We run a contract spraying service, fly our own drones and pay for every repair ourselves.
We want a battery-powered agricultural spraying quadcopter that one operator can fill and fly.

1. Carry a 50 L tank and a payload of 55 kg. Without payload, but with its battery, the drone should weigh 40.5 kg.
2. Hover with full payload for 0.13 h, just under 8 minutes, on one battery.
3. Use the packs we already charge: 68.4 V, 30 Ah, 13.3 kg, body 116 x 270 mm in plan and 321 mm tall. Each pack has a 33.4 mm guide rib at both ends of its long side, a thumb latch beside the handle and a blade connector. Changing one must take no tools.
4. Spray 16 L/min over a band 8 m wide, with droplet size adjustable in flight.
5. Keep the filling mouth no higher than 900 mm above the ground, because we pour from cans.
6. Fold without tools to at most 1,300 mm long, so that it lies across a pickup bed. It must refuse to start with an arm unlocked.
7. Hold its height over the crop and detect obstacles in front and behind.
8. Let our mechanics change an arm or a blade with hand tools and no soldering.
9. Withstand pesticide, liquid fertiliser, dust and daily hosing down, from 0 to 40 °C.
10. We and our partner firms will take 300 a year. The price aim is 9,000 euros each without battery.

The maker should be an ordinary equipment builder with machining, sheet metal, welding and assembly in house. It should have regular suppliers for castings, mouldings, extrusions, composites, forgings, printed parts, coatings and electronics.

---

**What the aircraft has to lift**

1. **Load cases.** Take-off mass is 40.5 + 55 = 95.5 kg, so each rotor lifts 95.5 × 9.81 / 4 = 234 N in hover. For gusts and climbing I design each for 420 N, 1.8 times as much. At the arm's hinge joint, 783 mm from the rotor axis, that gives 183 N m in hover and 329 N m at full thrust.

2. **Four large rotors.** Hover power falls with the root of disc area. Four 1,240 mm propellers sweep 4.83 m². Six of 900 mm would sweep 3.82 m² and need about 12 % more power, which costs nearly a minute of flight, plus two more arms to repair. The price of four is that the aircraft can't fly on after losing one. That risk is open: will you keep people clear below, or must a parachute be added?

**Tank, pack and ground**

3. **The tank hangs between two rails.** It is 560 mm tall. Standing on rails at 594 mm, it would put the mouth above 1,150 mm. Hung through the frame on four seats, it has its mouth at 789 mm and the suction filter still clears the ground by 100 mm. Two turn buttons hold it down.

4. **The pack stands behind the tank.** The payload sits 70 mm forward of the middle and the pack 204 mm aft. Their moments, 55 × 70 = 3,850 and 13.3 × 204 = 2,713 kg mm, largely cancel and shift the balance only 12 mm when full. Empty, the pack alone shifts it 2,713 / 43.1 = 63 mm aft, but then the rotors have thrust to spare. Two flared guides take the pack's ribs, and its latch hooks a keeper on each.

5. **A ladder frame of sawn box section.** A moulded carbon body would be lighter, but its tools would weigh on 300 aircraft a year and a crash would write it off. The price aim and repair both favour 57.15 × 25.4 × 2.4 mm 6061 tube with milled corner blocks, bonded and screwed. At the 18 mm hose hole a rail sees at most 420 N × 0.69 m = 290 N m. On about 3,500 mm³ that is 83 MPa, against a yield of some 240 MPa. The hole's edge sees some 170 MPa, so its fatigue life has to be worked out.

**Arms that pass each other**

6. **Leaning hinges.** On upright pins the two arms of a side would fold into the same space, since each is 807 mm long and the rails only 472 mm. Leaning the pins 9° sends the front arm up and the rear arm down. Folded length is about 1,170 mm over the arm lamps. A moulded clip on the rail holds each arm.

7. **Carbon tube, 40 × 36 mm.** At the root's edge full thrust gives 420 N × 0.689 m / 2,161 mm³ = 134 MPa. The supplier has yet to confirm the layup's strength at that edge.

8. **Over-centre lock.** A threaded collar would be slow and could be left half tight. A 7075 lever with a cam draws the joint faces together with a 3 kN pull on an adjustable M8 stud. It passes dead centre 8° before shut, and a sprung catch drops in. A magnetic switch at each lever blocks arming. The bracket's four M5 screws are A4-80, good for 600 MPa × 14.2 mm² = 8.5 kN each. The far pair take about 338 N m / (2 × 48 mm) = 3.5 kN each at full thrust. Their preload must exceed that; the torque is still to be set.

9. **Leads go through the hinge.** A 30 mm bore, lined with bushes to 24 mm, keeps them out of the spray. Coiled slack in the tube pays out as the arm folds. Once the hose is drawn out, the plugs pass every bore, so an arm comes off with its leads.

**Rotors without gears**

10. **Direct-drive motors.** At 60 rpm/V the pack gives 4,100 rpm unloaded.

| Per rotor | Needed | Motor |
|---|---|---|
| Hover, 2,480 rpm | 11.3 N m | 13 N m rated |
| Full thrust, 3,320 rpm | 20 N m | 28 N m peak |

A gearbox would allow a smaller motor but add wear and oil to four places. Lift goes through the shaft into the lower of two 6003 bearings, which bears on a shoulder in the base.

11. **Moulded folding blades.** We need 2,400 a year, and they break. Laid-up carbon would be lighter and stiffer, but the price aim decides for glass-filled nylon. At about 0.2 kg a blade pulls 0.2 × 0.25 m × (348 rad/s)² = 6.1 kN, or about 20 MPa on the 300 mm² beside its eye. Lift of 210 N bends it as well. With the eye's notch, and creep and fatigue in moist nylon, its strength isn't shown and must be calculated before release.

**Liquid and current**

12. **Two spinning discs under the rear motors.** An 8 m boom would need seven sections to fold to 1,300 mm, and a pressure nozzle ties droplet size to flow. Disc speed sets the droplets, and the rotor wash spreads them. Two 8 L/min pumps feed one disc each.

13. **Heavy current bypasses the board.** Hover takes 13.8 kW / 68.4 V = 202 A, and full thrust about 480 A. It runs from a 500 A socket through two copper bars to keyed single-pole plugs. Below 480 × 68.4 / 500 = 66 V full thrust overloads the socket, so it needs a proven short-time rating or a larger type. What peak current do your packs allow? The circuit board carries only the small loads.

14. **Legs and radars.** Bent aluminium skids plug into sockets under the corners. Crossbars between them carry flat radars front and rear, and a third that looks down at the crop. The feet reach 387 mm fore and aft of the middle, because someone will fold both front arms while both rear arms are out. That swings about 2 × 4.05 kg aft by 1.11 m, or 9.0 kg m, and the atomisers and the rest add some 0.8. The empty aircraft's weight then lies 9.8 / 29.8 = 0.33 m aft without the pack and (9.8 + 2.7) / 43.1 = 0.29 m with it, so feet that end at 285 mm would let it tip back. On each side the front arm folds first.

**How it is made**

- Rails, end members, crossbars: sawn tube, drilled in jigs.
- Corner blocks, hinge brackets, leg sockets, hubs, levers: milled. Diagonal corners share one block.
- Arm roots and motor clamps: sawn from extrusions; the roots are then milled and bored.
- Motor bases, bells, shafts and pins: turned. Lock pins, studs and shoes are hardened 420.
- Hub plates, tank buttons, bus bars: laser-cut.
- Blades, clips, guides, tees and atomiser brackets: injection-moulded PA6-GF30. Shells are ASA, which stands sunlight.
- Tank: rotationally moulded HDPE, whose mould is cheap enough for 300 a year. Neck and manifold are welded in.
- Controller cases: die-cast, because they shed heat.
- Bought: motor kits, bearings, controllers, carbon tubes, pumps, flow meter, radars, flight controller, camera, connectors, hoses, fasteners.

**Assembly and service**

1. Bond and screw rails, end members and corners; add the middle member, meter, seats, guides and clips.
2. Fit sockets, skids, crossbars and radars.
3. Fit the battery socket, boards and lower shells.
4. Build each arm on the bench, hang it on its pin, plug it in and set its lock.
5. Close the upper shells, lower the tank, turn its buttons, then fit pumps and hoses.
6. Check the motors' rotation on a bench supply, then fit propellers and insert the pack.

To change an arm, take out the pack, open the shells, unplug the leads and that side's hose, draw the hose out of the rail, free the lock, undo the hinge pin's screw and draw the pin. To change a blade, undo two pivot bolts and four screws and lift off the hub's top plate.

**Check against the brief**

- Tank, 50 L: to be tested by filling.
- Mass, 40.5 kg: missed. I estimate 43.1 kg, mostly from stiff blades, strong locks and the power path. I know no cheap way to shed 2.6 kg: will you accept it, and the little that the changes below add?
- Payload, 55 kg: missed if take-off mass stays at 95.5 kg, which leaves 52.4 kg. That is still a full tank of liquid up to 1.05 kg/L. To carry 55 kg, take-off mass must rise to 43.1 + 55 = 98.1 kg, which needs 11.6 of the motors' 13 N m in hover.
- Hover, 0.13 h: to be tested. It takes 13.8 × 0.13 = 1.79 of the pack's 2.05 kWh. At 98.1 kg that becomes 1.79 × (98.1 / 95.5)^1.5 = 1.86 kWh. Only 9 % is then left, so the test must include a worn pack at 0 °C.
- Existing pack: changed without tools, and 34 mm guides take its 33.4 mm ribs. Whether its latch and connector fit isn't shown; I need one of your packs to measure.
- 16 L/min: pumps are rated for it; flow through the whole line is to be tested. The 8 m band and droplet control: to be tested.
- Filling mouth: met, 789 mm of at most 900.
- One operator: can pour at that height; flying alone is to be tested. The empty aircraft weighs 29.8 kg without its pack: will two people lift it onto the pickup?
- Folded length without tools: met, about 1,170 mm of at most 1,300.
- No start with an arm unlocked: switches provided; to be tested.
- Height and obstacle sensing: radars provided; to be tested.
- Arm and blade changes: met, with hand tools and no soldering.
- Chemicals, dust, hosing and temperature: to be tested.
- 300 a year: the processes suit it.
- Price: not costed, so the 9,000 euros stay open until suppliers have quoted. Sawn rails, shared corner blocks, moulded blades and the rotationally moulded tank serve it.

Weak spots, none of them settled:

- The lock clamps the joint with 3 × 75 / 34 = 6.6 kN, which resists 6.6 kN × 24 mm = 158 N m. Hover gives 183 N m (188 at 98.1 kg) and full thrust 329 N m, so pin and stud carry the rest and the lower edge may open slightly. More preload would need more than 100 N at the lever. Joint stiffness must be tested. Still, the clamp must hold full thrust with a fifth to spare, as the faces can't bear on their very edge alone: 1.2 × 329 N m / 24 mm = 16.5 kN, or 16.5 × 34 / 75 = 7.5 kN on the stud. That calls for a longer, heavier lever, whose length and cam have to be worked out. This and the rear arms' coil below aren't in the model that follows yet, and both hold up its release.
- With five turns the power leads' slack is estimated at 98 mm against 93 mm drawn, a thin margin. A strained lead can stop a rotor, so their coil must pay out at least 1.2 × 93 = 112 mm. The front arms' coil has a sixth turn and pays out at least 98 × 6 / 5 = 118 mm. The rear arms' coil has five and misses the need: a sixth would bend the hose that shares it to about 32 mm radius and could kink it, so the way has to be worked out.
- The clips' release pull, estimated at 50 to 80 N, needs trying on moulded parts.

design.py (build123d, millimetres) builds the pieces and their assembly, and ends with product, the parts list, where each made piece names the folder of its shop programs. Its other words: bodies: what moves as one, the first standing still; joins: how the copies of a body hold; joints: a tree, each at 0 in the pose drawn; stops: copies that meet at the end of a range; followers: pushed along until they touch; cables: drawn only; order: each copy with the way it comes from, and how far; show: about six seconds of the product at work; limbs: a latch, tab or flap that bends as part of its piece; carries: the load of its use; yearly: how many are made in a year; spec: the ratings, loads, sizes and flows of such a product; drives: what moves each axis; tools: tool points with their payload; balances: it walks, flies, swims or balances. Part 1 of 4:

FILE: design.py
"""Folding crop-spraying quadcopter. The nose points to -x, the left side to -y."""

import math
from collections import namedtuple
from functools import cache

from build123d import *


# ---- Layout
ROTOR_X, ROTOR_Y = 785, 820
ARM_Z, ARM_ANGLE = 565, 51
CORNERS = {"front left": (-1, -1), "front right": (-1, 1), "rear left": (1, -1), "rear right": (1, 1)}
FRONT, REAR = list(CORNERS)[:2], list(CORNERS)[2:]
PROP_ANGLE = {"front left": -38, "front right": 33, "rear left": 30, "rear right": -29}
SPIN = {"front left": -1, "front right": 1, "rear left": 1, "rear right": -1}  # 1: anticlockwise from above

# ---- Frame
RAIL_OUT, RAIL_END, RAIL_W, RAIL_H, RAIL_WALL = 193, 236, 25.4, 57.15, 2.4
RAIL_IN, RAIL_Y, RAIL_TOP = RAIL_OUT - RAIL_W, RAIL_OUT - RAIL_W / 2, ARM_Z + RAIL_H / 2
MEMBER_OUT, MEMBER_END = 305, 118
MEMBER_X = MEMBER_OUT - RAIL_W / 2
MIDDLE_X, MIDDLE_H, MIDDLE_FLANGE, SHEET_T, SHEET_R = 137, 50, 26, 2.28, 3
TONGUE, TONGUE_PLAY, TONGUE_BORE, TONGUE_SLOT, TONGUE_SCREWS = 34, 0.3, 17, (16, 26), (10, 26)  # the play takes epoxy
RIVET_D, RIVET_L, RIVET_HEAD, RIVET_THREAD = 6, 8.5, 0.4, 4.8  # rivet nut M4 as set
CORNER_H, CORNER_FLOOR, CORNER_WALL, CORNER_BORE, MILL_R = 64, -18, 18, 35, 6.6
SEAT_XS, SEAT_L, SEAT_W, SEAT_SCREWS = (-146, 60), 78, 36, 48
CLIP_X, CLIP_W, CLIP_FOOT, CLIP_SCREWS = 143, 26, 6, (-17, 5)
CLIP_WALL, CLIP_BITE, CLIP_OPEN = 4.5, 3, 7  # a pull of 50 to 80 N frees the arm
GUIDE_X, GUIDE_GAP, GUIDE_SCREWS, GUIDE_END, GUIDE_FLARE = 189, 34, 36, -110, (6, 16)
HOSE_X, HOSE_D, HOSE_BORE, HOSE_HOLE, PORT_D, LEAD_X, LEAD_HOLE = 92, 12, 9, 18, 19, 64, 12  # push-in ports for 12 x 9 hose
RAIL_VENT, RAIL_EARTH, GLUE_HOLE = (26, -6), (181, -20), (214, -17)
BUTTON_T, BUTTON_W, BUTTON_REACH, BUTTON_TAIL, SHOULDER_D, SHOULDER_L = 3.42, 18, 23, 16, 6, 4

# ---- Arm hinge: x along the arm from the rail's outer face, y toward the fold, z along the pin
MOUNT_S, JOINT_S, ROOT_END, TUBE_START = 2, 24, 118, 44
HINGE_T, HINGE_ROLL, PIN_D, LUG_R, KNUCKLE_PLAY = 34, 9, 10, 9, 0.1
BRACKET_T, BRACKET_W, KNUCKLE_W, WASHER_T, END_WASHER_T = 24.5, 28, 13, 1, 1.6
BRACKET_BOLTS, CABLE_BORE, BUSH_BORE, BUSH_L = (17, 20), 30, 24, 20
ROOT_AF, ROOT_SCREW_S, COLLAR_D, COLLAR_L = 48, 84, 47, 7
LOCK_T, ANCHOR_S, ANCHOR_R, LOCK_PIN_D, EAR_S, EAR_TIP = -41, 18, 12, 16, (42, 58), 8
CAM_HUB, CAM_NOSE, CAM_THROW, CAM_PAST, LEVER_L, LEVER_W = 10.8, 9, 5, 0.7, 100, 11
SHOE_R, SHOE_T, SHOE_H, SHOE_SEAT, LOCK_SQUEEZE = 16, 4.5, 14, 1.3, 0.04
LEVER_OPEN, LINK_OPEN, CATCH_OPEN = 70, 24, 3
CATCH_S, CATCH_T, CATCH_LUG, CATCH_D, CATCH_BITE, HALL_D, HALL_L = 105, -43.5, 12, 3, 2.5, 4, 16
STUD_D, STUD_FINE, STUD_TAIL, STUD_HEX, STUD_AF, STUD_SLOT = 8, 1, 11, (24.5, 33.5), 9.525, 9
TUBE_D, TUBE_WALL, TUBE_PAST = 40, 2, 55

# ---- Rotor: z from the arm's axis
SADDLE_L, SADDLE_TOP, STRAP_L, STRAP_X, STRAP_FOOT, CLAMP_Y, CLAMP_GAP = 92, 30, 32, 30, -28, 27, 0.75
BASE_SCREWS, BASE_TOP, BASE_D, TOWER_D = (22, 36), 37, 116, 44
SADDLE_WEB, DOWEL_X, DOWEL_D, DOWEL_L = 24, 26, 5, 16
STATOR_D, STATOR_H, STATOR_Z, SLOTS, POLES = 111, 22, 46, 36, 42
RING_D, RING_Z, RING_H = 121, 43, 28
BEARING_D, SHAFT_D, BEARING_W, BEARING_ZS, PRELOAD_GAP = 35, 17, 10, (39, 63), 1.5  # bearing 6003 with clearance C3
BELL_D, BELL_RIM, BELL_SHOULDER, BELL_UNDER, BELL_TOP = 126, 40, 78, 81, 85
FAN_SLOTS, FAN_Z, FAN_H, FAN_R, FAN_CUTTER = 8, 73.5, 4, 49, 40
HUB_T, HUB_POST_D, HUB_PCD, HUB_END_R, HUB_PLATE_T, PIVOT_X, EYE_D = 8, 42, 31, 16, 4.76, 41, 12
PROP_R, BLADE_ROOT_T, BLADE_ROOT_R, BLADE_NECK = 620, 16, 18, 14
SHIM_T, WAVE_GAP = 0.5, 1.2
BLADE_Z = BELL_TOP + HUB_T + WAVE_GAP + SHIM_T + BLADE_ROOT_T / 2
HUB_PLATE_Z = BLADE_Z + BLADE_ROOT_T / 2 + SHIM_T
# from the pivot: station, leading edge, trailing edge, pitch angle, thickness, and how fast that falls toward the trailing edge
BLADE_ROWS = [(20, 16, -16, 0, 14.4, 1), (48, 19, -22, 9, 10, 0.9), (78, 25, -38, 15, 7.3, 0.8), (112, 29, -50, 17, 6.6, 0.8), (160, 29, -48, 16, 6.5, 0.8), (240, 26, -42, 13, 6.2, 1.1),
              (330, 23, -36, 11, 6.2, 1.7), (420, 20, -29, 9.5, 5.8, 2.2), (500, 16, -23, 8.5, 4.6, 2.2), (550, 12, -18, 7.5, 3.3, 2.2), (PROP_R - PIVOT_X, 4, -14, 7, 2, 2.2)]
BLADE_SKIN, FLUTE_W, FLUTE_PITCH, FLUTE_START, FLUTE_END = 4.4, 3.2, 8, 10.5, 96  # the thick shank is cored from below
BLADE_LAND = 1.0  # edges are blunt by this much
ESC_X, ESC_L, ESC_W, ESC_Z, ESC_H, ESC_SCREWS = -128, 112, 60, 27, 28, (22, 25)
LENS_D, LENS_L, LENS_SOCKET, BOARD_T, LAMP_D, LAMP_LEAD = 48, 25, 9.6, 1.6, 39, 12

# ---- Atomiser, under each rear motor
STALK_D, STALK_WALL, STALK_TOP, STALK_END, STALK_BOLT_Z = 22.225, 1.5, -74, -228, -94
CUP_D, CUP_FLOOR, CUP_SOCKET_END, CUP_SCREWS, CUP_HOSE_X = 64, -82, -104, (39, 9), 21.1
HEAD_D, HOUSING_TOP, HEAD_TOP, HEAD_END, PORT_Z = 38, -213, -274, -297, -289
HEAD_SPIGOT, SPINNER_D, SPINNER_L = (32, 9), 28, 34
DISC_D, DISC_HUB, DISC_T, DISC_CUP, VANES, VANE_H = 86, (-292, -308), 1.8, 1.7, 24, 2.4

# ---- Landing gear: corners of the skid's centre line, from the socket to the middle
SKID_D, SKID_WALL, SKID_BEND, FOOT_D, FOOT_L, FOOT_X = 23.812, 1.5, 48, 44, 36, 369  # the empty aircraft stands even with both front arms folded
SOCKET_TOP, SOCKET_FLANGE, SOCKET_END, SOCKET_D, SOCKET_BOLT_Z = ARM_Z - CORNER_H / 2, 7, 478, 36, 500
SKID_PATH = [(284, 180, SOCKET_TOP - SOCKET_FLANGE), (284, 180, 469), (400, 240, 147), (470, 260, FOOT_D / 2), (310, 260, FOOT_D / 2), (117, 246, 104)]
SOCKET_SCREWS = [(-20, -13), (-20, 13), (-30, 0)]
BAR_Z, BAR_D, TEE_L, TEE_REACH, TEE_WALL, TEE_BOLT = 229, 15.875, 54, 46, 3, 33
RADAR_SIZE, RADAR_SCREWS, RADAR_STAND, RADAR_RISE = (22, 96, 86), 64, 16, 28
TERRAIN_SIZE, TERRAIN_Y, TERRAIN_SCREWS = (44, 52, 14), -70, 24

# ---- Tank: plans are the half at +y, facets pass through three points
TANK_WALL, TANK_R, TANK_BLEND, TANK_TOP, TANK_LEDGE, TANK_KEEL, TANK_HALF = 3, 12, 3, 766, 617, 595, 190
CAP_X, CAP_Y, NECK_Z, NECK_BOSS_D = -30, -88, 768, 132
NECK_HOLE, NECK_BORE, NECK_THREAD, NECK_PITCH, NECK_H, GASKET_T = 106.3, 100, 120, 3, 21, 2
CAP_D, CAP_LUGS, CAP_SKIRT = 125, 6, 4
OUTLET_X, SUMP_Z, OUTLET_HOLE, PUMP_Z = 62, 206, 25, 164
CORD_D, GROOVE_W, GROOVE_DEPTH, PUMP_RING, FILTER_THREAD = 2, 2.7, 1.5, 20, 24
BOWL_D, BOWL_L, PROBE_AT, PROBE_Z, PROBE_D = 46, 34, (90, -15), 755, 8.6
MANIFOLD_W, PUMP_HEAD, PUMP_SCREWS, PUMP_D, PUMP_L = 36, (56, 26), 23, 46, 108
METER_SIZE, METER_Z, METER_SCREWS = (26, 72, 66), 552, 44
TANK_ROOF = [((CAP_X, 0, TANK_TOP), (CAP_X, 50, TANK_TOP), (-140, 0, TANK_TOP - 3)), ((CAP_X, 0, TANK_TOP), (CAP_X, 50, TANK_TOP), (70, 0, TANK_TOP - 3)),
             ((-140, 0, TANK_TOP - 3), (-140, 50, TANK_TOP - 3), (-204, 0, 748)), ((-204, 0, 748), (-204, 50, 748), (-270, 0, 682)),
             ((CAP_X, 130, TANK_TOP), (CAP_X, 166, 738), (-160, 161, 730)), ((CAP_X, 130, TANK_TOP), (CAP_X, 166, 738), (80, 164, 734)),
             ((-232, 131, 712), (-160, 161, 726), (-140, 112, TANK_TOP)), ((70, 0, TANK_TOP - 3), (70, 50, TANK_TOP - 3), (118, 0, 728))]
TANK_BROW = [(-270, 97), (-232, 131), (-160, 161), (CAP_X, 165), (86, 163), (118, 134)]
TANK_SHOULDER, TANK_TONGUE = ([(x, TANK_HALF - abs(x - CAP_X) / 40) for x in xs] for xs in ((-140, CAP_X, 62), (SEAT_XS[0] + SEAT_L / 2 + 2.5, CAP_X, SEAT_XS[1] - SEAT_L / 2 - 2.5)))
TANK_SHOULDER = [(-192, 128), *TANK_SHOULDER, (106, 134)]
TANK_EAVES = [((CAP_X, 134, TANK_TOP - 1), (CAP_X, TANK_HALF, 726), (-140, 187, 712)), ((CAP_X, 134, TANK_TOP - 1), (CAP_X, TANK_HALF, 726), (62, 188, 720)),
              ((-192, 128, 716), (-140, 187, 702), (-120, 128, 756)), ((106, 134, 722), (62, 188, 712), (56, 128, 758)),
              ((-192, 0, 734), (-192, 50, 734), (-130, 0, 750)), ((106, 0, 726), (106, 50, 726), (66, 0, 756))]
TANK_WAIST = [(-262, 94), (-200, 137), (-125, 153), (CAP_X, 156), (48, 153), (104, 52)]
TANK_BELLY = [((-262, 0, 520), (-262, 50, 520), (-228, 0, 285)), ((-262, 94, 560), (-200, 137, 560), (-228, 100, 285)),
              ((-228, 0, 275), (-228, 50, 275), (-204, 0, 243)), ((-204, 0, 243), (-204, 50, 243), (CAP_X, 0, SUMP_Z)),
              ((-210, 138, 288), (CAP_X, 156, 256), (CAP_X, 122, SUMP_Z + 6)), ((48, 153, 262), (CAP_X, 156, 256), (CAP_X, 122, SUMP_Z + 6)),
              ((48, 153, 330), (10, 153, 250), (76, 80, 250))]
TANK_SCOOP = [(-300, 56), (-125, 50), (-106, 30)]
PANEL_PLAN, PANEL_Z = [(-196, 112), (-174, 147), (-110, 156), (CAP_X, 163), (16, 159), (34, 134)], (286, 532)
PANEL_CUT = [((30, 0, 410), (30, 50, 410), (-22, 0, 286))]
TICK_ZS = (622, 650, 678, 706)

# ---- Shells
SHELL_WALL, SHELL_R, SEAM_Z, WING_Z, SHELL_DRAFT = 2.2, 5, 558, 598, 2
SHELL_BACK, BELLY_Z = MEMBER_OUT + 2, 513
NOSE_PLAN = [(-468, 86), (-427, 137), (-357, 176), (-274, 150)]
NOSE_BELLY = [*NOSE_PLAN[:3], (-309, 161), (-284, 108)]
NOSE_CHEEK = [((-466, 85, 608), (-425, 135, 597), (-356, 172, 602)), ((-356, 172, 602), (-300, 156, 608), (-356, 110, 614))]
HOOD_PLAN, HOOD_CROWN = [(-468, 84), (-372, 112), (-273, 119)], [(-467, 615), (-375, 649), (-273, 660)]
RIDGE_PLAN = [(-450, 70), (-446, 103), (-342, 152), (-250, 181), (-229, 177), (-230, 149), (-316, 70)]
RIDGE_TOP = [((-452, 100, 616), (-342, 138, 637), (-342, 100, 640)), ((-342, 138, 637), (-342, 100, 640), (-250, 160, 639)), ((-452, 104, 606), (-342, 152, 618), (-342, 138, 637)),
             ((-342, 152, 618), (-250, 181, 616), (-250, 163, 639)), ((-229, 150, 622), (-229, 177, 620), (-243, 160, 639))]
WING_PLAN = [(-290, 126), (-338, 199), (-224, 199), (-226, 160), (-268, 126)]
WING_TOP = [((-330, 199, 611), (-226, 199, 612), (-280, 150, 617))]
CHEEK_TOP = 612
POST_X, POST_Y, POST_D, POST_TOP = -329, 147, 33, 657
WINDOW_SIZE, WINDOW_Z, CHIN_LEAN, HEADLAMP_Y, HEADLAMP_D, CAMERA_D, WINDOW_SCREWS = (108, 24, 2), 541, 20, 29, 16, 10, 47
CHIN_TOP = (-468, 0, SEAM_Z - 1)
NOSE_CHIN = [(CHIN_TOP, (CHIN_TOP[0], 50, CHIN_TOP[2]), (CHIN_TOP[0] + 40 * math.tan(math.radians(CHIN_LEAN)), 0, CHIN_TOP[2] - 40)),
             ((-456, 0, 522), (-456, 50, 522), (-430, 0, BELLY_Z)), ((-427, 137, 552), (-467, 86, 552), (-412, 122, BELLY_Z)),
             ((-427, 137, 545), (-357, 176, 545), (-357, 150, BELLY_Z))]
TAIL_PLAN = [(266, 146), (404, 156), (418, 140), (428, 80)]
TAIL_BELLY = [(284, 108), (309, 149), *TAIL_PLAN[1:]]
TAIL_TOP = [((266, 0, 654), (266, 50, 654), (345, 0, 644)), ((345, 0, 644), (345, 50, 644), (428, 0, 621)), ((266, 130, 654), (412, 132, 626), (404, 156, 592))]
TAIL_WING_PLAN = [(297, 118), (338, 197), (244, 197), (246, 166), (284, 118)]
TAIL_WING_TOP = [((330, 197, 608), (244, 197, 610), (280, 146, 620))]
TAIL_WELL = [(240, 68), (328, 66)]
TAIL_CHIN = [((427, 0, 545), (427, 50, 545), (398, 0, BELLY_Z)), ((404, 155, 546), (300, 148, 546), (390, 116, BELLY_Z))]
WING_SCREW, NOSE_SCREW, TAIL_SCREW, BELLY_SCREW_Y = (292, 168), (-420, 104), (392, 100), 60
POST_SEAT, BELLY_LAP = 590, 531
AVIONICS_X, AVIONICS_Z, AVIONICS_SIZE, AVIONICS_SCREWS = -362, 530, (96, 150), (84, 138)
POWER_SIZE, POWER_SCREWS, POWER_STAND, POWER_T, POWER_Z = (210, 72), (148, 36), 15, 2.4, 559
WELL_FLOOR, RADIO_AT, RADIO_L = 604, (-420, 80), 70
NOSE_DIMPLE, TAIL_DIMPLE, NOSE_VENT = (-459, 0, 619), (315, 144, 625), (-437, 124, 553)

# ---- Battery
PACK_X, PACK_L, PACK_W, PACK_END, PACK_NECK, PACK_TOP, PACK_LUG = 204, 116, 270, 334, 596, 655, 626
PACK_VOLTS = 68.4
PACK_LUG_Y, HANDLE_X, HANDLE_W, HANDLE_TOP = 162, 218, 44, 682
PLUG_Z, PLUG_W, PLUG_SCREWS, PLUG_EAR, PLUG_PLAY = 618, 104, 64, 4, 0.5
BUS_Y, BUS_SIZE, BUS_T, BUS_PITCH, BUS_BOLT, BUS_ROWS = 27, (44, 68), 3.04, 22, 24, (0, -22)
LATCH_Z, LATCH_W, LATCH_OPEN, KEEPER_W, KEEPER_BARB = (606, 614), 10, 6, 14, 5

Bore = namedtuple("Bore", "at along d depth tap ream flat lead pitch", defaults=(0, False, False, 0, None))
PITCH = {3: 0.5, 4: 0.7, 5: 0.8, 6: 1.0, 8: 1.25, 24: 2.0}
UP, DOWN = (0, 0, 1), (0, 0, -1)


def sin(angle):
    return math.sin(math.radians(angle))


def cos(angle):
    return math.cos(math.radians(angle))


def rod(at, along, d, length, d_end=None):
    """A cylinder or cone that starts at a point."""
    plane = Plane(origin=at, z_dir=along)
    return Solid.make_cylinder(d / 2, length, plane) if d_end is None else Solid.make_cone(d / 2, d_end / 2, length, plane)


def block(x, y, z):
    """A box between the limits on each axis."""
    return Solid.make_box(abs(x[1] - x[0]), abs(y[1] - y[0]), abs(z[1] - z[0]), Plane(origin=(min(x), min(y), min(z))))


def drilled(bores):
    """Cuts holes with their drill points. A tapped one has its thread's diameter for the length "tap"."""
    for b in bores:
        r = (b.d - (b.pitch or PITCH[b.d]) if b.tap else b.d) / 2
        wall = [(b.d / 2, -0.01), (b.d / 2, b.tap), (r, b.tap)] if 0 < b.tap < b.depth else [(b.d / 2, -0.01)]
        r = wall[-1][0]
        if b.lead:
            wall[:1] = [(b.d / 2 + b.lead, -0.01), (b.d / 2, b.lead)]
        tip = 0 if b.flat else r * math.tan(math.radians(31))
        section = Wire.make_polygon([(x, 0, z) for x, z in [(0, -0.01), *wall, (r, b.depth), (0, b.depth + tip)]])
        add(Plane(origin=b.at, z_dir=b.along) * Solid.revolve(Face(section), 360, Axis.Z), mode=Mode.SUBTRACT)


def outline(points, plane=Plane.XY):
    """A closed sketch through (x, y) or (x, y, corner radius)."""
    with BuildSketch() as sketch:
        Polygon(*[p[:2] for p in points], align=None)
        for p in points:
            if len(p) > 2:
                fillet(sketch.vertices().sort_by_distance((p[0], p[1], 0))[0], p[2])
    face = sketch.face()
    return plane * (face if face.normal_at().Z > 0 else -face)


def turned(profile):
    """Revolves (radius, z) points about z."""
    revolve(outline(profile, Plane.XZ), Axis.Z)


def prism(face, z0, z1, draft=0):
    """A flat outline raised from z0 to z1, narrowing toward z1 by its draft."""
    face = Pos(0, 0, z0) * face
    face = face if face.normal_at().Z * (z1 - z0) > 0 else -face
    return Solid.extrude_taper(face, (0, 0, z1 - z0), draft) if draft else Solid.extrude(face, (0, 0, z1 - z0))


def tapered(x, y, z, draft=1.0):
    """A box between limits that narrows toward the second z."""
    lean = abs(z[1] - z[0]) * math.tan(math.radians(draft))
    return Solid.make_loft([Wire.make_polygon([(min(x) + k, min(y) + k, h), (max(x) - k, min(y) + k, h), (max(x) - k, max(y) - k, h), (min(x) + k, max(y) - k, h)])
                            for h, k in zip(z, (0, lean))], ruled=True)


def stud(x, y, z0, z1, d, draft=1.0):
    """An upright boss or cored hole of diameter d at z1, which widens toward z0."""
    return rod((x, y, z0), (0, 0, z1 - z0), d + 2 * abs(z1 - z0) * math.tan(math.radians(draft)), abs(z1 - z0), d)


def rounded(x, y, r):
    """A rectangle about the origin with round corners."""
    return outline([(x / 2, -y / 2, r), (x / 2, y / 2, r), (-x / 2, y / 2, r), (-x / 2, -y / 2, r)])


def both_sides(half):
    """A whole outline from its half at +y."""
    return [*half, *[(p[0], -p[1], *p[2:]) for p in reversed(half) if p[1]]]


def grid(x, y, centre=0):
    return [(centre + i * x, j * y) for i in (-1, 1) for j in (-1, 1)]


def faceted(plan, z0, z1, facets=(), r=SHELL_R, wall=0.0, draft=SHELL_DRAFT, at=SEAM_Z, mirrored=True, crown=None):
    """A convex body: a plan at height "at" with draft, cut by facets, its edges rounded to r. With wall, what lies that far inside."""
    plan = both_sides(plan) if mirrored else plan
    facets = [*facets, *[[(x, -y, z) for x, y, z in f] for f in facets if mirrored]]
    middle = Vector(sum(p[0] for p in plan) / len(plan), sum(p[1] for p in plan) / len(plan), at)
    planes = [(Vector(0, 0, z0), Vector(DOWN)), (Vector(0, 0, z1), Vector(UP))]
    for a, b in zip(plan, plan[1:] + plan[:1]):
        out = Vector(b[1] - a[1], a[0] - b[0], 0).normalized()
        out *= math.copysign(1, out.dot(Vector(*a, at) - middle))
        planes.append((Vector(*a, at), out * cos(draft) + Vector(UP) * sin(draft)))
    for a, b, c in facets:
        out = (Vector(b) - Vector(a)).cross(Vector(c) - Vector(a)).normalized()
        out *= math.copysign(1, out.dot(Vector(a) - middle))
        if all((out - n).length > 1e-6 for _, n in planes):
            planes.append((Vector(a), out))
    core = block((-600, 600), (-600, 600), (z0 - 1, z1 + 1))
    if crown:
        arc = Edge.make_three_point_arc(*[(x, 0, z) for x, z in crown])
        core = core.intersect(rod(arc.arc_center - Vector(0, 500, 0), (0, 1, 0), 2 * (arc.radius - r), 1000)).solids()[0]
    for origin, out in planes:
        core = core.split(Plane(origin=origin - out * r, z_dir=out), Keep.BOTTOM)
    return core.offset_3d([], r - wall)


def pair(shape):
    return [shape, shape.mirror(Plane.XZ)]


def push_in(mouth, along, depth):
    """The socket of a push-in port, and the passage behind it. Its collet and O-ring are not drawn"""
    return [rod(mouth, along, HOSE_D + 0.1, 13), rod(mouth, along, HOSE_BORE, depth)]


# ---- Where the arms lie
ARM_L = (ROTOR_Y - RAIL_OUT) / sin(ARM_ANGLE)
ARM_X = ROTOR_X - ARM_L * cos(ARM_ANGLE)
FOLD = 180 - math.degrees(math.atan(math.tan(math.radians(ARM_ANGLE)) / cos(HINGE_ROLL)))
SHOE_S = EAR_S[1] - SHOE_SEAT - LOCK_SQUEEZE
LEVER_S = SHOE_S + SHOE_T + CAM_NOSE + CAM_THROW
CAM_LIFT = CAM_THROW * (1 - cos(LEVER_OPEN)) - CAM_PAST * sin(LEVER_OPEN)
BLADE_FOLD = 180 - math.degrees(math.asin((HUB_POST_D / 2 + BLADE_ROOT_R) / PIVOT_X))


def on_corner(s, t):
    """The place in plan at the rear right corner, s along the arm and t toward the fold."""
    return ARM_X + s * cos(ARM_ANGLE) - t * sin(ARM_ANGLE), RAIL_OUT + s * sin(ARM_ANGLE) + t * cos(ARM_ANGLE)


def heading(corner):
    i, j = CORNERS[corner]
    return math.degrees(math.atan2(j * sin(ARM_ANGLE), i * cos(ARM_ANGLE)))


def arm_at(corner):
    i, j = CORNERS[corner]
    return Pos(i * ARM_X, j * RAIL_OUT, ARM_Z) * Rot(Z=heading(corner))


def hinge_at(corner):
    """The pins lean, so that the front arms fold upward and the rear ones downward."""
    i, j = CORNERS[corner]
    return arm_at(corner) * Rot(X=-i * HINGE_ROLL if i == j else 180 + i * HINGE_ROLL)


def motor_at(corner):
    return arm_at(corner) * Pos(ARM_L, 0, 0)


def prop_at(corner):
    return motor_at(corner) * Rot(Z=PROP_ANGLE[corner] - heading(corner))


def facing(at, along):
    """A place whose z points along a direction."""
    return Plane(origin=at, z_dir=along).location


def point(place, *xyz):
    return (place * Pos(*xyz)).position


def way(place, *xyz):
    return point(place, *xyz) - place.position


def folded_arm():
    """Where the folded front arm crosses its clip: out from the rail, and above the rail's middle."""
    place = hinge_at("front right") * Pos(JOINT_S, HINGE_T) * Rot(Z=FOLD) * Pos(0, -HINGE_T)
    spot = place.position + way(place, 1, 0, 0) * ((CLIP_X - place.position.X) / way(place, 1, 0, 0).X)
    return spot.Y - RAIL_OUT, spot.Z - ARM_Z


# ---- Frame
RAIL_SECTION = {"type": "box", "w": RAIL_W, "h": RAIL_H, "wall": RAIL_WALL, "r": 1}


def box_section():
    with BuildSketch() as section:
        RectangleRounded(RAIL_W, RAIL_H, RAIL_SECTION["r"])
        Rectangle(RAIL_W - 2 * RAIL_WALL, RAIL_H - 2 * RAIL_WALL, mode=Mode.SUBTRACT)
    return section.face()


def wall_hole(at, along, d=RIVET_D):
    """Without a size it takes a rivet nut."""
    return Bore(at, along, d, RAIL_WALL + 2.5, lead=RIVET_HEAD * (d == RIVET_D))


def tongue_holes(end):
    return [wall_hole((i * (end - back), 0, k * RAIL_H / 2), (0, 0, -k), 5.3) for i in (-1, 1) for k in (-1, 1) for back in TONGUE_SCREWS]


def rail_holes(side):
    """The rail at +y has side 1."""
    outer, inner, top = side * RAIL_W / 2, -side * RAIL_W / 2, RAIL_H / 2
    return [*tongue_holes(RAIL_END),
            *[wall_hole((i * CLIP_X, outer, i * z), (0, -side, 0)) for i in (-1, 1) for z in CLIP_SCREWS],
            *[wall_hole((x + i * SEAT_SCREWS / 2, 0, top), DOWN) for x in SEAT_XS for i in (-1, 1)],
            *[wall_hole((x, inner, k * GUIDE_SCREWS / 2), (0, side, 0)) for x in (GUIDE_X, MIDDLE_SCREW_X) for k in (-1, 1)],
            wall_hole((CAP_X, 0, -top), UP), wall_hole((RAIL_EARTH[0], outer, RAIL_EARTH[1]), (0, -side, 0)),
            *[wall_hole((x, outer, z), (0, -side, 0), 5) for x, z in (RAIL_VENT, GLUE_HOLE, (-GLUE_HOLE[0], GLUE_HOLE[1]))],
            wall_hole((HOSE_X, 0, -top), UP, HOSE_HOLE), *[wall_hole((LEAD_X, 0, -top), UP, LEAD_HOLE)] * (side > 0)]


def box_length(end, holes):
    with BuildPart() as length:
        extrude(Plane.YZ * box_section(), end, both=True)
        drilled(holes)
    return length.part


def make_left_rail():
    return box_length(RAIL_END, rail_holes(-1))


def make_right_rail():
    return box_length(RAIL_END, rail_holes(1))


MIDDLE_SCREW_X = MIDDLE_X - MIDDLE_FLANGE + 8
BELLY_HOLES = [wall_hole((i * BELLY_SCREW_Y, 0, -RAIL_H / 2), UP) for i in (-1, 1)]
MEMBER_HOLES = [*tongue_holes(MEMBER_END), *BELLY_HOLES,
                *[wall_hole((i * PLUG_SCREWS, 0, RAIL_H / 2), DOWN) for i in (-1, 1)],
                *[wall_hole((x, -RAIL_W / 2, z), (0, 1, 0)) for x, z in grid(POWER_SCREWS[0] / 2, POWER_SCREWS[1] / 2)]]


def make_end_member():
    """Front and rear are alike; -y is the outer face."""
    return box_length(MEMBER_END, MEMBER_HOLES)


MIDDLE_HOLES = [(j * y, 28) for j in (-1, 1) for y in (60, 96, 132)] + [(j * METER_SCREWS / 2, 4.5) for j in (-1, 1)]


def make_middle_member():
    """A sheet along x, its ends bent up toward +z."""
    with BuildPart() as member:
        for inset, mode in ((0, Mode.ADD), (SHEET_T, Mode.SUBTRACT)):
            x, r, top = RAIL_IN - inset, SHEET_R + SHEET_T - inset, MIDDLE_FLANGE + inset
            extrude(outline([(-x, top), (-x, inset, r), (x, inset, r), (x, top)], Plane.XZ), MIDDLE_H / 2 + inset, both=True, mode=mode)
        for x, d in MIDDLE_HOLES:
            add(rod((x, 0, -1), UP, d, 5), mode=Mode.SUBTRACT)
        for k in (-1, 1):
            add(rod((-200, k * GUIDE_SCREWS / 2, MIDDLE_X - MIDDLE_SCREW_X), (1, 0, 0), 4.5, 400), mode=Mode.SUBTRACT)
    return member.part


TONGUE_HALF = (RAIL_W - 2 * RAIL_WALL - TONGUE_PLAY) / 2
TONGUE_TOP = (RAIL_H - 2 * RAIL_WALL - TONGUE_PLAY) / 2


def socket_at(i=1, j=1):
    x, y, _ = SKID_PATH[0]
    return Pos(i * x, j * y, SOCKET_TOP) * Rot(Z=math.degrees(math.atan2(j * sin(ARM_ANGLE), i * cos(ARM_ANGLE))))


def corner_holes(hand):
    """The bracket's bolt pattern stands twice, leaning either way, so that diagonal corners share one block."""
    inward, top = (-cos(ARM_ANGLE), -sin(ARM_ANGLE), 0), CORNER_H / 2
    bolts = [(t * cos(roll) - w * sin(roll), t * sin(roll) + w * cos(roll)) for roll in (-HINGE_ROLL, HINGE_ROLL) for t, w in grid(*BRACKET_BOLTS)]
    holes = [Bore((*on_corner(MOUNT_S, 0), 0), inward, CORNER_BORE, CORNER_WALL + 6, flat=True),
             Bore((MEMBER_X, MEMBER_END - TONGUE, 0), (0, 1, 0), TONGUE_BORE, TONGUE + 16),
             *[Bore((*on_corner(MOUNT_S, t), w), inward, 5, 13.5, 11) for t, w in bolts],
             *[Bore((x, y, k * TONGUE_TOP), (0, 0, -k), 5, 13.5, 11) for back in TONGUE_SCREWS for x, y in ((RAIL_END - back, RAIL_Y), (MEMBER_X, MEMBER_END - back)) for k in (-1, 1)],
             *[Bore((*tuple(point(socket_at(), x, y))[:2], -top), UP, 5, top + CORNER_FLOOR + 3, top + CORNER_FLOOR + 3) for x, y in SOCKET_SCREWS],
             Bore((*WING_SCREW, top), DOWN, 4, 11.5, 9)]
    return [b._replace(at=(b.at[0], hand * b.at[1], b.at[2]), along=(b.along[0], hand * b.along[1], b.along[2])) for b in holes]


def corner_plan(hand):
    rail, member = (RAIL_Y - TONGUE_HALF, RAIL_Y + TONGUE_HALF), (MEMBER_X - TONGUE_HALF, MEMBER_X + TONGUE_HALF)
    lip = on_corner(MOUNT_S, BRACKET_T + 1.5)
    plan = [(RAIL_END - TONGUE, rail[0], 2), (242, rail[0], MILL_R), (member[0], 128, MILL_R), (member[0], MEMBER_END - TONGUE, 2), (member[1], MEMBER_END - TONGUE, 2),
            (member[1], lip[1] - (member[1] - lip[0]) / math.tan(math.radians(ARM_ANGLE)), 3), (*lip, 1),
            (lip[0] - (lip[1] - rail[1]) / math.tan(math.radians(ARM_ANGLE)), rail[1], MILL_R), (RAIL_END - TONGUE, rail[1], 2)]
    return outline([(x, hand * y, r) for x, y, r in plan])


def corner_pocket(hand):
    near, far = on_corner(MOUNT_S - CORNER_WALL, 10), on_corner(MOUNT_S - CORNER_WALL, -40)
    return outline([(x, hand * y, MILL_R) for x, y in (near, far, (far[0], MEMBER_END - 2), (RAIL_END - 5, near[1]))])


SLOT_END = RAIL_END + 12


def tongue_slot(hand):
    """The way into the rail, for the hose and for the leads with their plugs on."""
    return Plane.YZ * (Pos(hand * RAIL_Y, 0) * SlotOverall(*TONGUE_SLOT[::-1], rotation=90, mode=Mode.PRIVATE)).face()


def corner_block(hand):
    """It is bonded and screwed into a rail and an end member. The leads turn in its pocket."""
    slot = tongue_slot(hand)
    with BuildPart() as corner:
        extrude(corner_plan(hand), CORNER_H / 2, both=True)
        for k in (-1, 1):
            add(block((0, RAIL_END), (0, hand * 300), (k * TONGUE_TOP, k * 50)), mode=Mode.SUBTRACT)
            add(block((0, 400), (0, hand * MEMBER_END), (k * TONGUE_TOP, k * 50)), mode=Mode.SUBTRACT)
        add(prism(corner_pocket(hand), CORNER_FLOOR, CORNER_H), mode=Mode.SUBTRACT)
        extrude(slot, SLOT_END, dir=(1, 0, 0), mode=Mode.SUBTRACT)
        drilled(corner_holes(hand))
    return corner.part


def make_corner_a():
    return corner_block(1)


def make_corner_b():
    return corner_block(-1)


SEAT_H = TANK_LEDGE - RAIL_TOP
SEAT_WELLS = [(i * SEAT_SCREWS / 2, SEAT_W / 2 - RAIL_W / 2) for i in (-1, 1)]


def seat_body(wall=0.0):
    return prism(rounded(SEAT_L - 2 * wall, SEAT_W - 2 * wall, 5 - wall), 0, SEAT_H - wall, 1.5)


def make_tank_seat():
    with BuildPart() as seat:
        add(seat_body())
        add(seat_body(2.6), mode=Mode.SUBTRACT)
        add(tapered((-1, 1), (-SEAT_W / 2 + 1.5, SEAT_W / 2 - 1.5), (SEAT_H - 1, 0), 0.6))
        for x, y in SEAT_WELLS:
            add(stud(x, y, SEAT_H - 1, 0, 13))
            add(stud(x, y, SEAT_H + 1, 3, 8.6), mode=Mode.SUBTRACT)
            add(rod((x, y, -1), UP, 4.5, 5), mode=Mode.SUBTRACT)
    return seat.part


CLIP_AT, CLIP_BORE = folded_arm(), TUBE_D / 2 + 0.2


@cache
def clip_moulding():
    """x out from the rail, y up. The upper jaw springs over the arm; the draft of the jaws lets the sloping arm lie in them."""
    x, y = CLIP_AT
    lip = CLIP_BORE - CLIP_BITE
    with BuildSketch() as profile:
        add(outline([(0, -26), (CLIP_FOOT, -26), (CLIP_FOOT, 13), (x - 6, y - CLIP_BORE - 2), (x - CLIP_BORE - 2, y + 2), (0, 28)]))
        with Locations((x, y)):
            Circle(CLIP_BORE + CLIP_WALL)
            Circle(CLIP_BORE, mode=Mode.SUBTRACT)
        add(outline([(4, 16.5), (33, 27), (29, 41), (4, 25.5)]), mode=Mode.SUBTRACT)
        add(outline([(37, 29), (60.5, 38), (52, 46), (47.5, 55), (32.5, 44)]), mode=Mode.SUBTRACT)
    mouth = Pos(x, y) * outline([(0, 0), (1, -CLIP_BORE), (8, -CLIP_BORE - 0.5), (8, -30), (30, -30), (30, lip + 8), (13, lip), (0, lip)])
    with BuildPart() as clip:
        extrude(profile.face(), CLIP_W / 2, both=True, taper=1)
        for k in (-1, 1):
            add([rod((x, y, 0), (0, 0, k), 2 * CLIP_BORE, CLIP_W / 2 + 1, 2 * CLIP_BORE + 4), prism(mouth, 0, k * (CLIP_W / 2 + 1), -8)], mode=Mode.SUBTRACT)
    return clip.part


CLIP_HOLES = [Bore((CLIP_FOOT, z, 0), (-1, 0, 0), 4.5, CLIP_FOOT + 1) for z in CLIP_SCREWS]


def make_arm_clip():
    with BuildPart() as clip:
        add(clip_moulding())
        drilled(CLIP_HOLES)
    return clip.part


GUIDE_TOP, GUIDE_FLOOR, KEEPER_Y = PACK_NECK - ARM_Z, 3, LATCH_Z[1] - ARM_Z + 0.6


def make_battery_guide():
    """y up, z in from the rail. The battery's rib runs between the flared cheeks, and its latch slides under the keeper."""
    half, (flare, mouth), deep = GUIDE_GAP / 2, GUIDE_FLARE, RAIL_IN - PACK_W / 2 - 0.5
    cheek = [(half, GUIDE_END + 1), (half + 4, GUIDE_END + 1), (half + 4, GUIDE_TOP - mouth - 1), (half + flare + 4, GUIDE_TOP), (half + flare, GUIDE_TOP), (half, GUIDE_TOP - mouth)]
    post, barb = KEEPER_W / 2, KEEPER_W / 2 + KEEPER_BARB
    keeper = [(post, GUIDE_TOP - 8), (post, KEEPER_Y), (barb, KEEPER_Y), (barb, KEEPER_Y + 2), (post - 2, KEEPER_Y + 16)]
    with BuildPart() as guide:
        add(block((-half - 12, half + 12), (GUIDE_END, GUIDE_TOP - 3), (0, GUIDE_FLOOR)))
        for i in (-1, 1):
            add(prism(outline([(i * x, y) for x, y in cheek[::i]]), 0, deep, 0.6))
            for y in (GUIDE_END + 12, -55, 0):
                add(extrude(outline([(i * (half + 1), 1), (i * (half + 11), 1), (i * (half + 11), 4), (i * (half + 1), 24)], Plane.XZ.offset(-y)), 1.2, both=True, mode=Mode.PRIVATE)
                    & tapered((-50, 50), (y - 1.2, y + 1.2), (0, 30), 0.6))
        extrude(outline([(GUIDE_TOP, deep - flare), (GUIDE_TOP, deep), (GUIDE_TOP - mouth, deep)], Plane.YZ), 2 * half, both=True, mode=Mode.SUBTRACT)
        add(prism(outline([*keeper, *[(-x, y) for x, y in reversed(keeper)]]), 0, 4.4, 0.6))
        for k in (-1, 1):
            add(rod((0, k * GUIDE_SCREWS / 2, -1), UP, 4.5, 5), mode=Mode.SUBTRACT)
    return guide.part


def button_outline():
    with BuildSketch() as plan:
        with Locations(((BUTTON_REACH - BUTTON_TAIL) / 2, 0)):
            SlotOverall(BUTTON_REACH + BUTTON_TAIL, BUTTON_W)
    return plan.face()


BUTTON_HOLES = [(0, 0, SHOULDER_D + 0.3)]


def make_tank_button():
    """Under each rail it turns over the tank's ledge, or clear of it; a wave washer keeps it where it is set."""
    return plate(button_outline(), BUTTON_HOLES, BUTTON_T)


# ---- Arm hinge and lock
FORK_W, FORK_FLOOR, ANCHOR_W = KNUCKLE_W + WASHER_T + KNUCKLE_PLAY, HINGE_T - LUG_R - 2.5, 13
ANCHOR_FLOOR = LOCK_T + (STUD_TAIL - 0.5) * sin(LINK_OPEN) + STUD_D / 2 * cos(LINK_OPEN)  # the stud's tail stops the open link here
LOCK_FLOOR = LOCK_T + STUD_D / 2 + 0.02  # and its shank the shut one here
BRACKET_HOLES = [Bore((JOINT_S, HINGE_T, BRACKET_W), DOWN, PIN_D, 2 * BRACKET_W + 2, ream=True, lead=0.5),
                 Bore((ANCHOR_S, LOCK_T, ANCHOR_W), DOWN, LOCK_PIN_D, 2 * ANCHOR_W + 2, ream=True, lead=0.5),
                 Bore((JOINT_S, 0, 0), (-1, 0, 0), CABLE_BORE, JOINT_S - MOUNT_S + 0.5, flat=True, lead=0.5),
                 *[Bore((JOINT_S, t, w), (-1, 0, 0), 9.5, 6, flat=True) for t, w in grid(*BRACKET_BOLTS)],
                 *[Bore((JOINT_S - 6, t, w), (-1, 0, 0), 5.5, JOINT_S - 6) for t, w in grid(*BRACKET_BOLTS)]]


LUG_LOW, LUG_HIGH, LUG_BACK = HINGE_T - LUG_R, HINGE_T + LUG_R, 5


def bracket_plan():
    ear = [(ANCHOR_S + i * ANCHOR_R, LOCK_T - ANCHOR_R, ANCHOR_R - 1) for i in (-1, 1)]
    return outline([(MOUNT_S, -BRACKET_T), *ear, (ear[1][0], LOCK_T + 6, 6), (JOINT_S, -BRACKET_T - 4, 7.5), (JOINT_S, LUG_LOW), (JOINT_S + LUG_R, LUG_LOW, LUG_BACK),
                    (JOINT_S + LUG_R, LUG_HIGH, LUG_R), (JOINT_S - LUG_R, LUG_HIGH, LUG_R), (MOUNT_S, BRACKET_T)])


def make_hinge_bracket():
    with BuildPart() as bracket:
        extrude(bracket_plan(), BRACKET_W, both=True)
        add(block((0, 40), (FORK_FLOOR, 50), (-FORK_W, FORK_W)), mode=Mode.SUBTRACT)
        add([block((0, 40), (-60, -BRACKET_T), (k * ANCHOR_W, k * 40)) for k in (-1, 1)], mode=Mode.SUBTRACT)
        add(block((0, 40), (-60, ANCHOR_FLOOR), (-STUD_SLOT / 2, STUD_SLOT / 2)), mode=Mode.SUBTRACT)
        drilled(BRACKET_HOLES)
    return bracket.part


def root_section():
    """The extruded profile: an octagon, a rib for the knuckle and a forked rib for the lock."""
    a, w, tip, gap = ROOT_AF / 2, KNUCKLE_W, LOCK_T - EAR_TIP, STUD_SLOT / 2
    half = [(HINGE_T + LUG_R + 0.5, w), (a, w), (w, a), (-w, a), (-a, w), (tip, w), (tip, gap), (LOCK_FLOOR, gap)]
    with BuildSketch() as section:
        add(outline(both_sides(half)))
        Circle(CABLE_BORE / 2 - 1, mode=Mode.SUBTRACT)
    return section.face()


ROOT_HOLES = [Bore((JOINT_S, HINGE_T, KNUCKLE_W), DOWN, PIN_D, 2 * KNUCKLE_W + 2, ream=True, lead=0.5),
              Bore((CATCH_S, CATCH_T, KNUCKLE_W), DOWN, 6, KNUCKLE_W - 2, KNUCKLE_W - 2),
              Bore((CATCH_S, LOCK_FLOOR, 0), (0, 1, 0), HALL_D + 0.1, HALL_L + 3),
              *[Bore((ROOT_SCREW_S, 0, k * ROOT_AF / 2), (0, 0, -k), 5, 6, 6) for k in (-1, 1)]]
ROOT_BORE = Bore((ROOT_END, 0, 0), (-1, 0, 0), TUBE_D + 0.1, ROOT_END - TUBE_START, flat=True, lead=0.5)
BUSH_SEAT = Bore((JOINT_S, 0, 0), (1, 0, 0), CABLE_BORE, TUBE_START - JOINT_S + 0.5, flat=True, lead=0.5)


def root_plan():
    """The ear has a groove for the shoe; the lug behind it carries the safety catch."""
    a, ear, lug = ROOT_AF / 2, LOCK_T - EAR_TIP - 1, CATCH_S - CATCH_LUG / 2
    with BuildSketch() as plan:
        add(outline([(JOINT_S, LUG_LOW), (JOINT_S - LUG_R, LUG_LOW, LUG_BACK), (JOINT_S - LUG_R, LUG_HIGH, LUG_R), (JOINT_S + 3, LUG_HIGH, LUG_R), (66, a, MILL_R), (ROOT_END, a), (ROOT_END, ear),
                     (lug, ear), (lug, -a, MILL_R), (EAR_S[1], -a, MILL_R), (EAR_S[1], ear), (EAR_S[0], ear), (EAR_S[0], -a, MILL_R), (JOINT_S, -a)]))
        with Locations((EAR_S[1] - SHOE_SEAT + SHOE_R, LOCK_T)):
            Circle(SHOE_R, mode=Mode.SUBTRACT)
    return plan.face()


def make_arm_root():
    plan = root_plan()
    with BuildPart() as root:
        extrude(Plane.YZ * root_section(), ROOT_END)
        extrude(plan, ROOT_AF / 2 + 1, both=True, mode=Mode.INTERSECT)
        add(block((ROOT_END - COLLAR_L, ROOT_END), (-60, 60), (-60, 60)) - rod((0, 0, 0), (1, 0, 0), COLLAR_D, 200), mode=Mode.SUBTRACT)
        drilled([ROOT_BORE, BUSH_SEAT, *ROOT_HOLES])
    return root.part


def make_hinge_bush():
    """Its round lips keep the loom off the edges of the joint faces."""
    r, bore = CABLE_BORE / 2 + 0.02, BUSH_BORE / 2
    with BuildPart() as lining:
        turned([(r, 0.2), (r, BUSH_L), (bore, BUSH_L, 2.5), (bore, 0.2, 2.5)])
    return lining.part


def shaft_end(r, z, way_in, c=0.5):
    """A chamfered end of a turned profile."""
    return [(r - c, z), (r, z + way_in * c)][::way_in]


PIN_R, PIN_HEAD_R = PIN_D / 2 - 0.015, 7
HINGE_PIN = [*shaft_end(PIN_R, -BRACKET_W, 1), (PIN_R, BRACKET_W), (PIN_HEAD_R, BRACKET_W), *shaft_end(PIN_HEAD_R, BRACKET_W + 2.5, -1)]
HINGE_PIN_HOLE = Bore((0, 0, -BRACKET_W), UP, 6, 17, 13.5)


def solid_turning(profile, holes=()):
    with BuildPart() as piece:
        turned([(0, profile[0][1]), *profile, (0, profile[-1][1])])
        drilled(holes)
    return piece.part


def hollow_turning(outside, inside, holes=()):
    with BuildPart() as piece:
        turned([*outside, *inside[::-1]])
        drilled(holes)
    return piece.part


def make_hinge_pin():
    return solid_turning(HINGE_PIN, [HINGE_PIN_HOLE])


LOCK_PIN_R = LOCK_PIN_D / 2 - 0.015
STUD_HOLE = Bore((LOCK_PIN_R, 0, 0), (-1, 0, 0), STUD_D, LOCK_PIN_D + 2, LOCK_PIN_D + 2)
FINE_HOLE = STUD_HOLE._replace(pitch=STUD_FINE)
SET_HOLE = Bore((0, 0, ANCHOR_W), DOWN, 4, ANCHOR_W + 0.5, ANCHOR_W - 1)
ANCHOR_PIN, LEVER_PIN = ([*shaft_end(LOCK_PIN_R, -w, 1), *shaft_end(LOCK_PIN_R, w, -1)] for w in (ANCHOR_W, LEVER_W))


def make_anchor_pin():
    return solid_turning(ANCHOR_PIN, [STUD_HOLE, SET_HOLE])


def make_lever_pin():
    return solid_turning(LEVER_PIN, [FINE_HOLE])


STUD_L = round(LEVER_S - ANCHOR_S + STUD_TAIL + 4)
STUD_THREADS = [(0, 21, PITCH[STUD_D]), (STUD_L - 15, STUD_L, STUD_FINE)]


def make_lock_stud():
    """A differential screw: each turn of the hexagon draws the lever 0.25 tighter. It is set to 3 kN, or 100 N at the lever's tip, and the set screw locks it."""
    with BuildPart() as link:
        turned([(0, 0), *shaft_end(STUD_D / 2, 0, 1), *shaft_end(STUD_D / 2, STUD_L, -1), (0, STUD_L)])
        with BuildSketch(Plane.XY.offset(STUD_HEX[0])):
            RegularPolygon(STUD_AF / 2, 6, major_radius=False)
        extrude(amount=STUD_HEX[1] - STUD_HEX[0])
    return link.part


def shoe_outline():
    with BuildSketch() as side:
        with Locations((SHOE_R, 0)):
            Circle(SHOE_R)
        Rectangle(2 * SHOE_T, SHOE_H, mode=Mode.INTERSECT)
    return side.face()


SHOE_HOLE = Bore((SHOE_T, 0, 0), (-1, 0, 0), STUD_D + 0.2, SHOE_T + 1)


def make_lock_shoe():
    """It rides on the stud. The cam slides on its hardened face and presses its back into the root's groove, which keeps the link from swinging out."""
    side = shoe_outline()
    with BuildPart() as shoe:
        extrude(side, LEVER_W, both=True)
        drilled([SHOE_HOLE])
    return shoe.part


LEVER_SKEW, LEVER_FLOOR, LEVER_PAD = 90 - LEVER_OPEN, STUD_D / 2, LOCK_FLOOR - LOCK_T - 0.1
THROAT_XS, THROAT_W, CATCH_X = (CAM_HUB + 0.2, ROOT_END - COLLAR_L - LEVER_S + 2), STUD_SLOT / 2 - 0.2, CATCH_S - LEVER_S
SKEWED, MAGNET_W = Rot(Z=LEVER_SKEW), -1.2


def on_lever(x, y, z=0):
    return tuple(point(SKEWED, x, y, z))


# the pin's bore, the catch's hole, the cone that leads the catch in, and the magnet's pocket
LEVER_HOLES = [Bore((0, 0, LEVER_W), DOWN, LOCK_PIN_D, 2 * LEVER_W + 2, ream=True, lead=0.5),
               Bore(on_lever(CATCH_X, CATCH_T - LOCK_T, LEVER_W), DOWN, CATCH_D + 0.3, LEVER_W + THROAT_W + 1),
               Bore(on_lever(CATCH_X, LEVER_PAD, LEVER_W), DOWN, 9, LEVER_W - THROAT_W),
               Bore(on_lever(CATCH_X, LEVER_PAD, MAGNET_W), on_lever(0, -1), 4.1, 2, flat=True)]


def lever_outline():
    """The cam is a flat, a nose and the hub, joined by their tangents."""
    flat, (near, far) = -CAM_THROW - CAM_NOSE, THROAT_XS
    out = 180 + math.degrees(math.atan2(CAM_PAST, CAM_THROW) + math.acos((CAM_HUB - CAM_NOSE) / math.hypot(CAM_THROW, CAM_PAST)))
    cam = [(flat, CAM_HUB, 4), (flat, (CAM_HUB - flat * cos(out)) / sin(out), CAM_NOSE), (CAM_HUB * (1 + sin(out)) / cos(out), -CAM_HUB, CAM_HUB), (4, -CAM_HUB, 10), (16, -EAR_TIP, 10)]
    handle = [(far + 2, -EAR_TIP, 20), (LEVER_L - 14, -0.5, 20), (LEVER_L, -1.5, 2), (LEVER_L, 3.5, 2), (LEVER_L - 14, 5.5, 20), (far + 20, 1, 20), (far + 2, LEVER_PAD, 10)]
    return SKEWED * outline([*cam, *handle, (near - 0.8, LEVER_PAD, 4.2), (6, CAM_HUB, 7)])

def make_lock_lever():
    """The cam goes past dead centre and lands on its flat, as the throat enters the root's lug and the catch drops into it. The floor of its slot stops it open."""
    side = lever_outline()
    with BuildPart() as lever:
        extrude(side, LEVER_W, both=True)
        add(block((-20, LEVER_FLOOR), (-20, 20), (-STUD_SLOT / 2, STUD_SLOT / 2)), mode=Mode.SUBTRACT)
        add([SKEWED * block(THROAT_XS, (-20, 20), (k * THROAT_W, k * 20)) for k in (-1, 1)], mode=Mode.SUBTRACT)
        drilled(LEVER_HOLES)
    return lever.part


CATCH_BODY = (8, 7)


def make_catch_body():
    """z from the lug's face."""
    af, high = CATCH_BODY
    with BuildPart() as body:
        with BuildSketch():
            RegularPolygon(af / 2, 6, major_radius=False)
        extrude(amount=high)
        add(rod((0, 0, 0), DOWN, 6, 8))
        add([rod((0, 0, -9), UP, CATCH_D + 0.06, 20), rod((0, 0, 0), UP, 5, 2 + CATCH_OPEN)], mode=Mode.SUBTRACT)
    return body.part


def make_catch_pin():
    r, tip, knob = CATCH_D / 2, THROAT_W - CATCH_BITE - KNUCKLE_W, CATCH_BODY[1]
    with BuildPart() as pin:
        turned([(0, tip), *shaft_end(r, tip, 1), (r, 0), (2.4, 0), (2.4, 2), (r, 2), (r, knob), (4, knob), (4, knob + 5), (6, knob + 7), (6, knob + 10, 1.5), (0, knob + 10)])
    return pin.part


def arm_tube(roll):
    """Roll-wrapped carbon tube, bought cut, slotted and drilled. The cross holes lean with the root; the lower slot passes a hose, or drains."""
    with BuildPart() as tube:
        add(rod((TUBE_START, 0, 0), (1, 0, 0), TUBE_D, ARM_L + TUBE_PAST - TUBE_START))
        add(rod((0, 0, 0), (1, 0, 0), TUBE_D - 2 * TUBE_WALL, 2 * ARM_L), mode=Mode.SUBTRACT)
        for x, z in ((ESC_X, TUBE_D), (0, -TUBE_D)):
            add(prism(Pos(ARM_L + x, 0) * rounded(26, 22, 6), 0, z), mode=Mode.SUBTRACT)
        add([Rot(X=roll + turn) * rod((s, 0, -30), UP, 5.1, 60) for s, turn in ((ROOT_SCREW_S, 0), (CATCH_S, 90))], mode=Mode.SUBTRACT)
        add(rod((ARM_L + DOWEL_X, 0, 0), UP, DOWEL_D + 0.1, 30), mode=Mode.SUBTRACT)
    return tube.part


def make_left_tube():
    return arm_tube(HINGE_ROLL)


def make_right_tube():
    return arm_tube(-HINGE_ROLL)


def slug(d, length):
    with BuildPart() as piece:
        Cylinder(d / 2, length, align=(Align.CENTER, Align.CENTER, Align.MIN))
    return piece.part


# ---- Motor mount
def clamp_section(half):
    with BuildSketch() as section:
        add(outline([*half, *[(-p[0], *p[1:]) for p in reversed(half)]]))
        Circle(TUBE_D / 2, mode=Mode.SUBTRACT)
    return section.face()


def saddle_section():
    return clamp_section([(32, CLAMP_GAP, 0.5), (32, 14, 1), (21, 14, 3), (17, 21, 3), (20, 25.5, 2), (41, 25.5, 0.5), (41, SADDLE_TOP, 0.5), (13, SADDLE_TOP, 0.5), (12, SADDLE_WEB, 2)])


def strap_section():
    return clamp_section([(32, -CLAMP_GAP, 0.5), (32, -8.75, 1), (22, -8.75, 0.5), (18, -17, 8), (14, STRAP_FOOT, 1)])


SADDLE_HOLES = [*[Bore((x, y, CLAMP_GAP), UP, 5, 15.5, 15.5) for x, y in grid(STRAP_X, CLAMP_Y)], *[Bore((x, y, SADDLE_TOP), DOWN, 4.5, 5.5) for x, y in grid(*BASE_SCREWS)],
                Bore((DOWEL_X, 0, SADDLE_WEB), DOWN, DOWEL_D - 0.02, 6, ream=True)]
DOWEL_Z = TUBE_D / 2 - TUBE_WALL  # the dowel clocks the saddle on the tube, and the motor on the saddle
STRAP_HOLES = [*[Bore((0, j * CLAMP_Y, -CLAMP_GAP), DOWN, 5.5, 8.5) for j in (-1, 1)],
               *[Bore((CUP_SCREWS[0] - STRAP_X, j * CUP_SCREWS[1], STRAP_FOOT), UP, 3, 8.2, 6.8) for j in (-1, 1)]]


def make_motor_saddle():
    with BuildPart() as saddle:
        extrude(Plane.YZ * saddle_section(), SADDLE_L / 2, both=True)
        drilled(SADDLE_HOLES)
    return saddle.part


def make_motor_strap():
    with BuildPart() as strap:
        extrude(Plane.YZ * strap_section(), STRAP_L / 2, both=True)
        drilled(STRAP_HOLES)
    return strap.part


# ---- Motor: the lift goes from the bell through shaft, retainer and lower bearing to the shoulder in the base.
# The lower seat is N7 and the journal m5. The upper bearing slides in its seat, on a wave spring.
TOWER_TOP, SPRING_Z, SEAT_R, SLIDE_R = BEARING_ZS[1] + BEARING_W, BEARING_ZS[1] - PRELOAD_GAP, BEARING_D / 2 - 0.01, BEARING_D / 2 + 0.015
BASE_OUTSIDE = [*shaft_end(BASE_D / 2, SADDLE_TOP, 1, 2), *shaft_end(BASE_D / 2, BASE_TOP, -1), (25, BASE_TOP), (25, STATOR_Z), (TOWER_D / 2 - 0.02, STATOR_Z),
                *shaft_end(TOWER_D / 2 - 0.02, TOWER_TOP, -1)]
BASE_INSIDE = [(SEAT_R + 1.5, SADDLE_TOP), (SEAT_R + 1, SADDLE_TOP + 0.5), (SEAT_R + 1, BEARING_ZS[0] - 1), (SEAT_R, BEARING_ZS[0]), (SEAT_R, BEARING_ZS[0] + BEARING_W),
               (15.5, BEARING_ZS[0] + BEARING_W), (15.5, SPRING_Z), (SLIDE_R, SPRING_Z), (SLIDE_R, TOWER_TOP - 0.5), (SLIDE_R + 0.5, TOWER_TOP)]
BASE_HOLES = [*[Bore((x, y, SADDLE_TOP), UP, 4, 9, 9) for x, y in grid(*BASE_SCREWS)],
              *[Bore((49 * cos(a), j * 49 * sin(a), SADDLE_TOP), UP, 12, 8) for j in (-1, 1) for a in (73, 90, 107)],  # air comes in beside the saddle
              Bore((45, 0, SADDLE_TOP), UP, 18, 8), Bore((DOWEL_X, 0, SADDLE_TOP), UP, DOWEL_D + 0.1, DOWEL_Z + DOWEL_L - SADDLE_TOP + 0.6)]


def lead_slot():
    return Pos(-BASE_D / 2 + 4, 0) * rounded(48, 23, MILL_R)


def make_motor_base():
    with BuildPart() as base:
        add(hollow_turning(BASE_OUTSIDE, BASE_INSIDE, BASE_HOLES))
        add(prism(lead_slot(), SADDLE_TOP - 1, BASE_TOP + 1), mode=Mode.SUBTRACT)
    return base.part


SPIGOT_D = 12
HUB_BOLTS = [(HUB_PCD / 2 * cos(a), HUB_PCD / 2 * sin(a)) for a in (45, 135, 225, 315)]
BELL_OUTSIDE = [*shaft_end(BELL_D / 2, BELL_RIM, 1), (BELL_D / 2, BELL_SHOULDER), (BELL_D / 2 - 2, BELL_SHOULDER + 2), (28, BELL_TOP)]
BELL_INSIDE = [(RING_D / 2 + 0.55, BELL_RIM), (RING_D / 2 + 0.05, BELL_RIM + 0.5), (RING_D / 2 + 0.05, RING_Z + RING_H), (RING_D / 2 - 1, RING_Z + RING_H),
               (RING_D / 2 - 1, FAN_Z + 0.5), (FAN_R + 1, FAN_Z + 0.5), (28, BELL_UNDER), (SPIGOT_D / 2, BELL_UNDER), (SPIGOT_D / 2, BELL_TOP)]
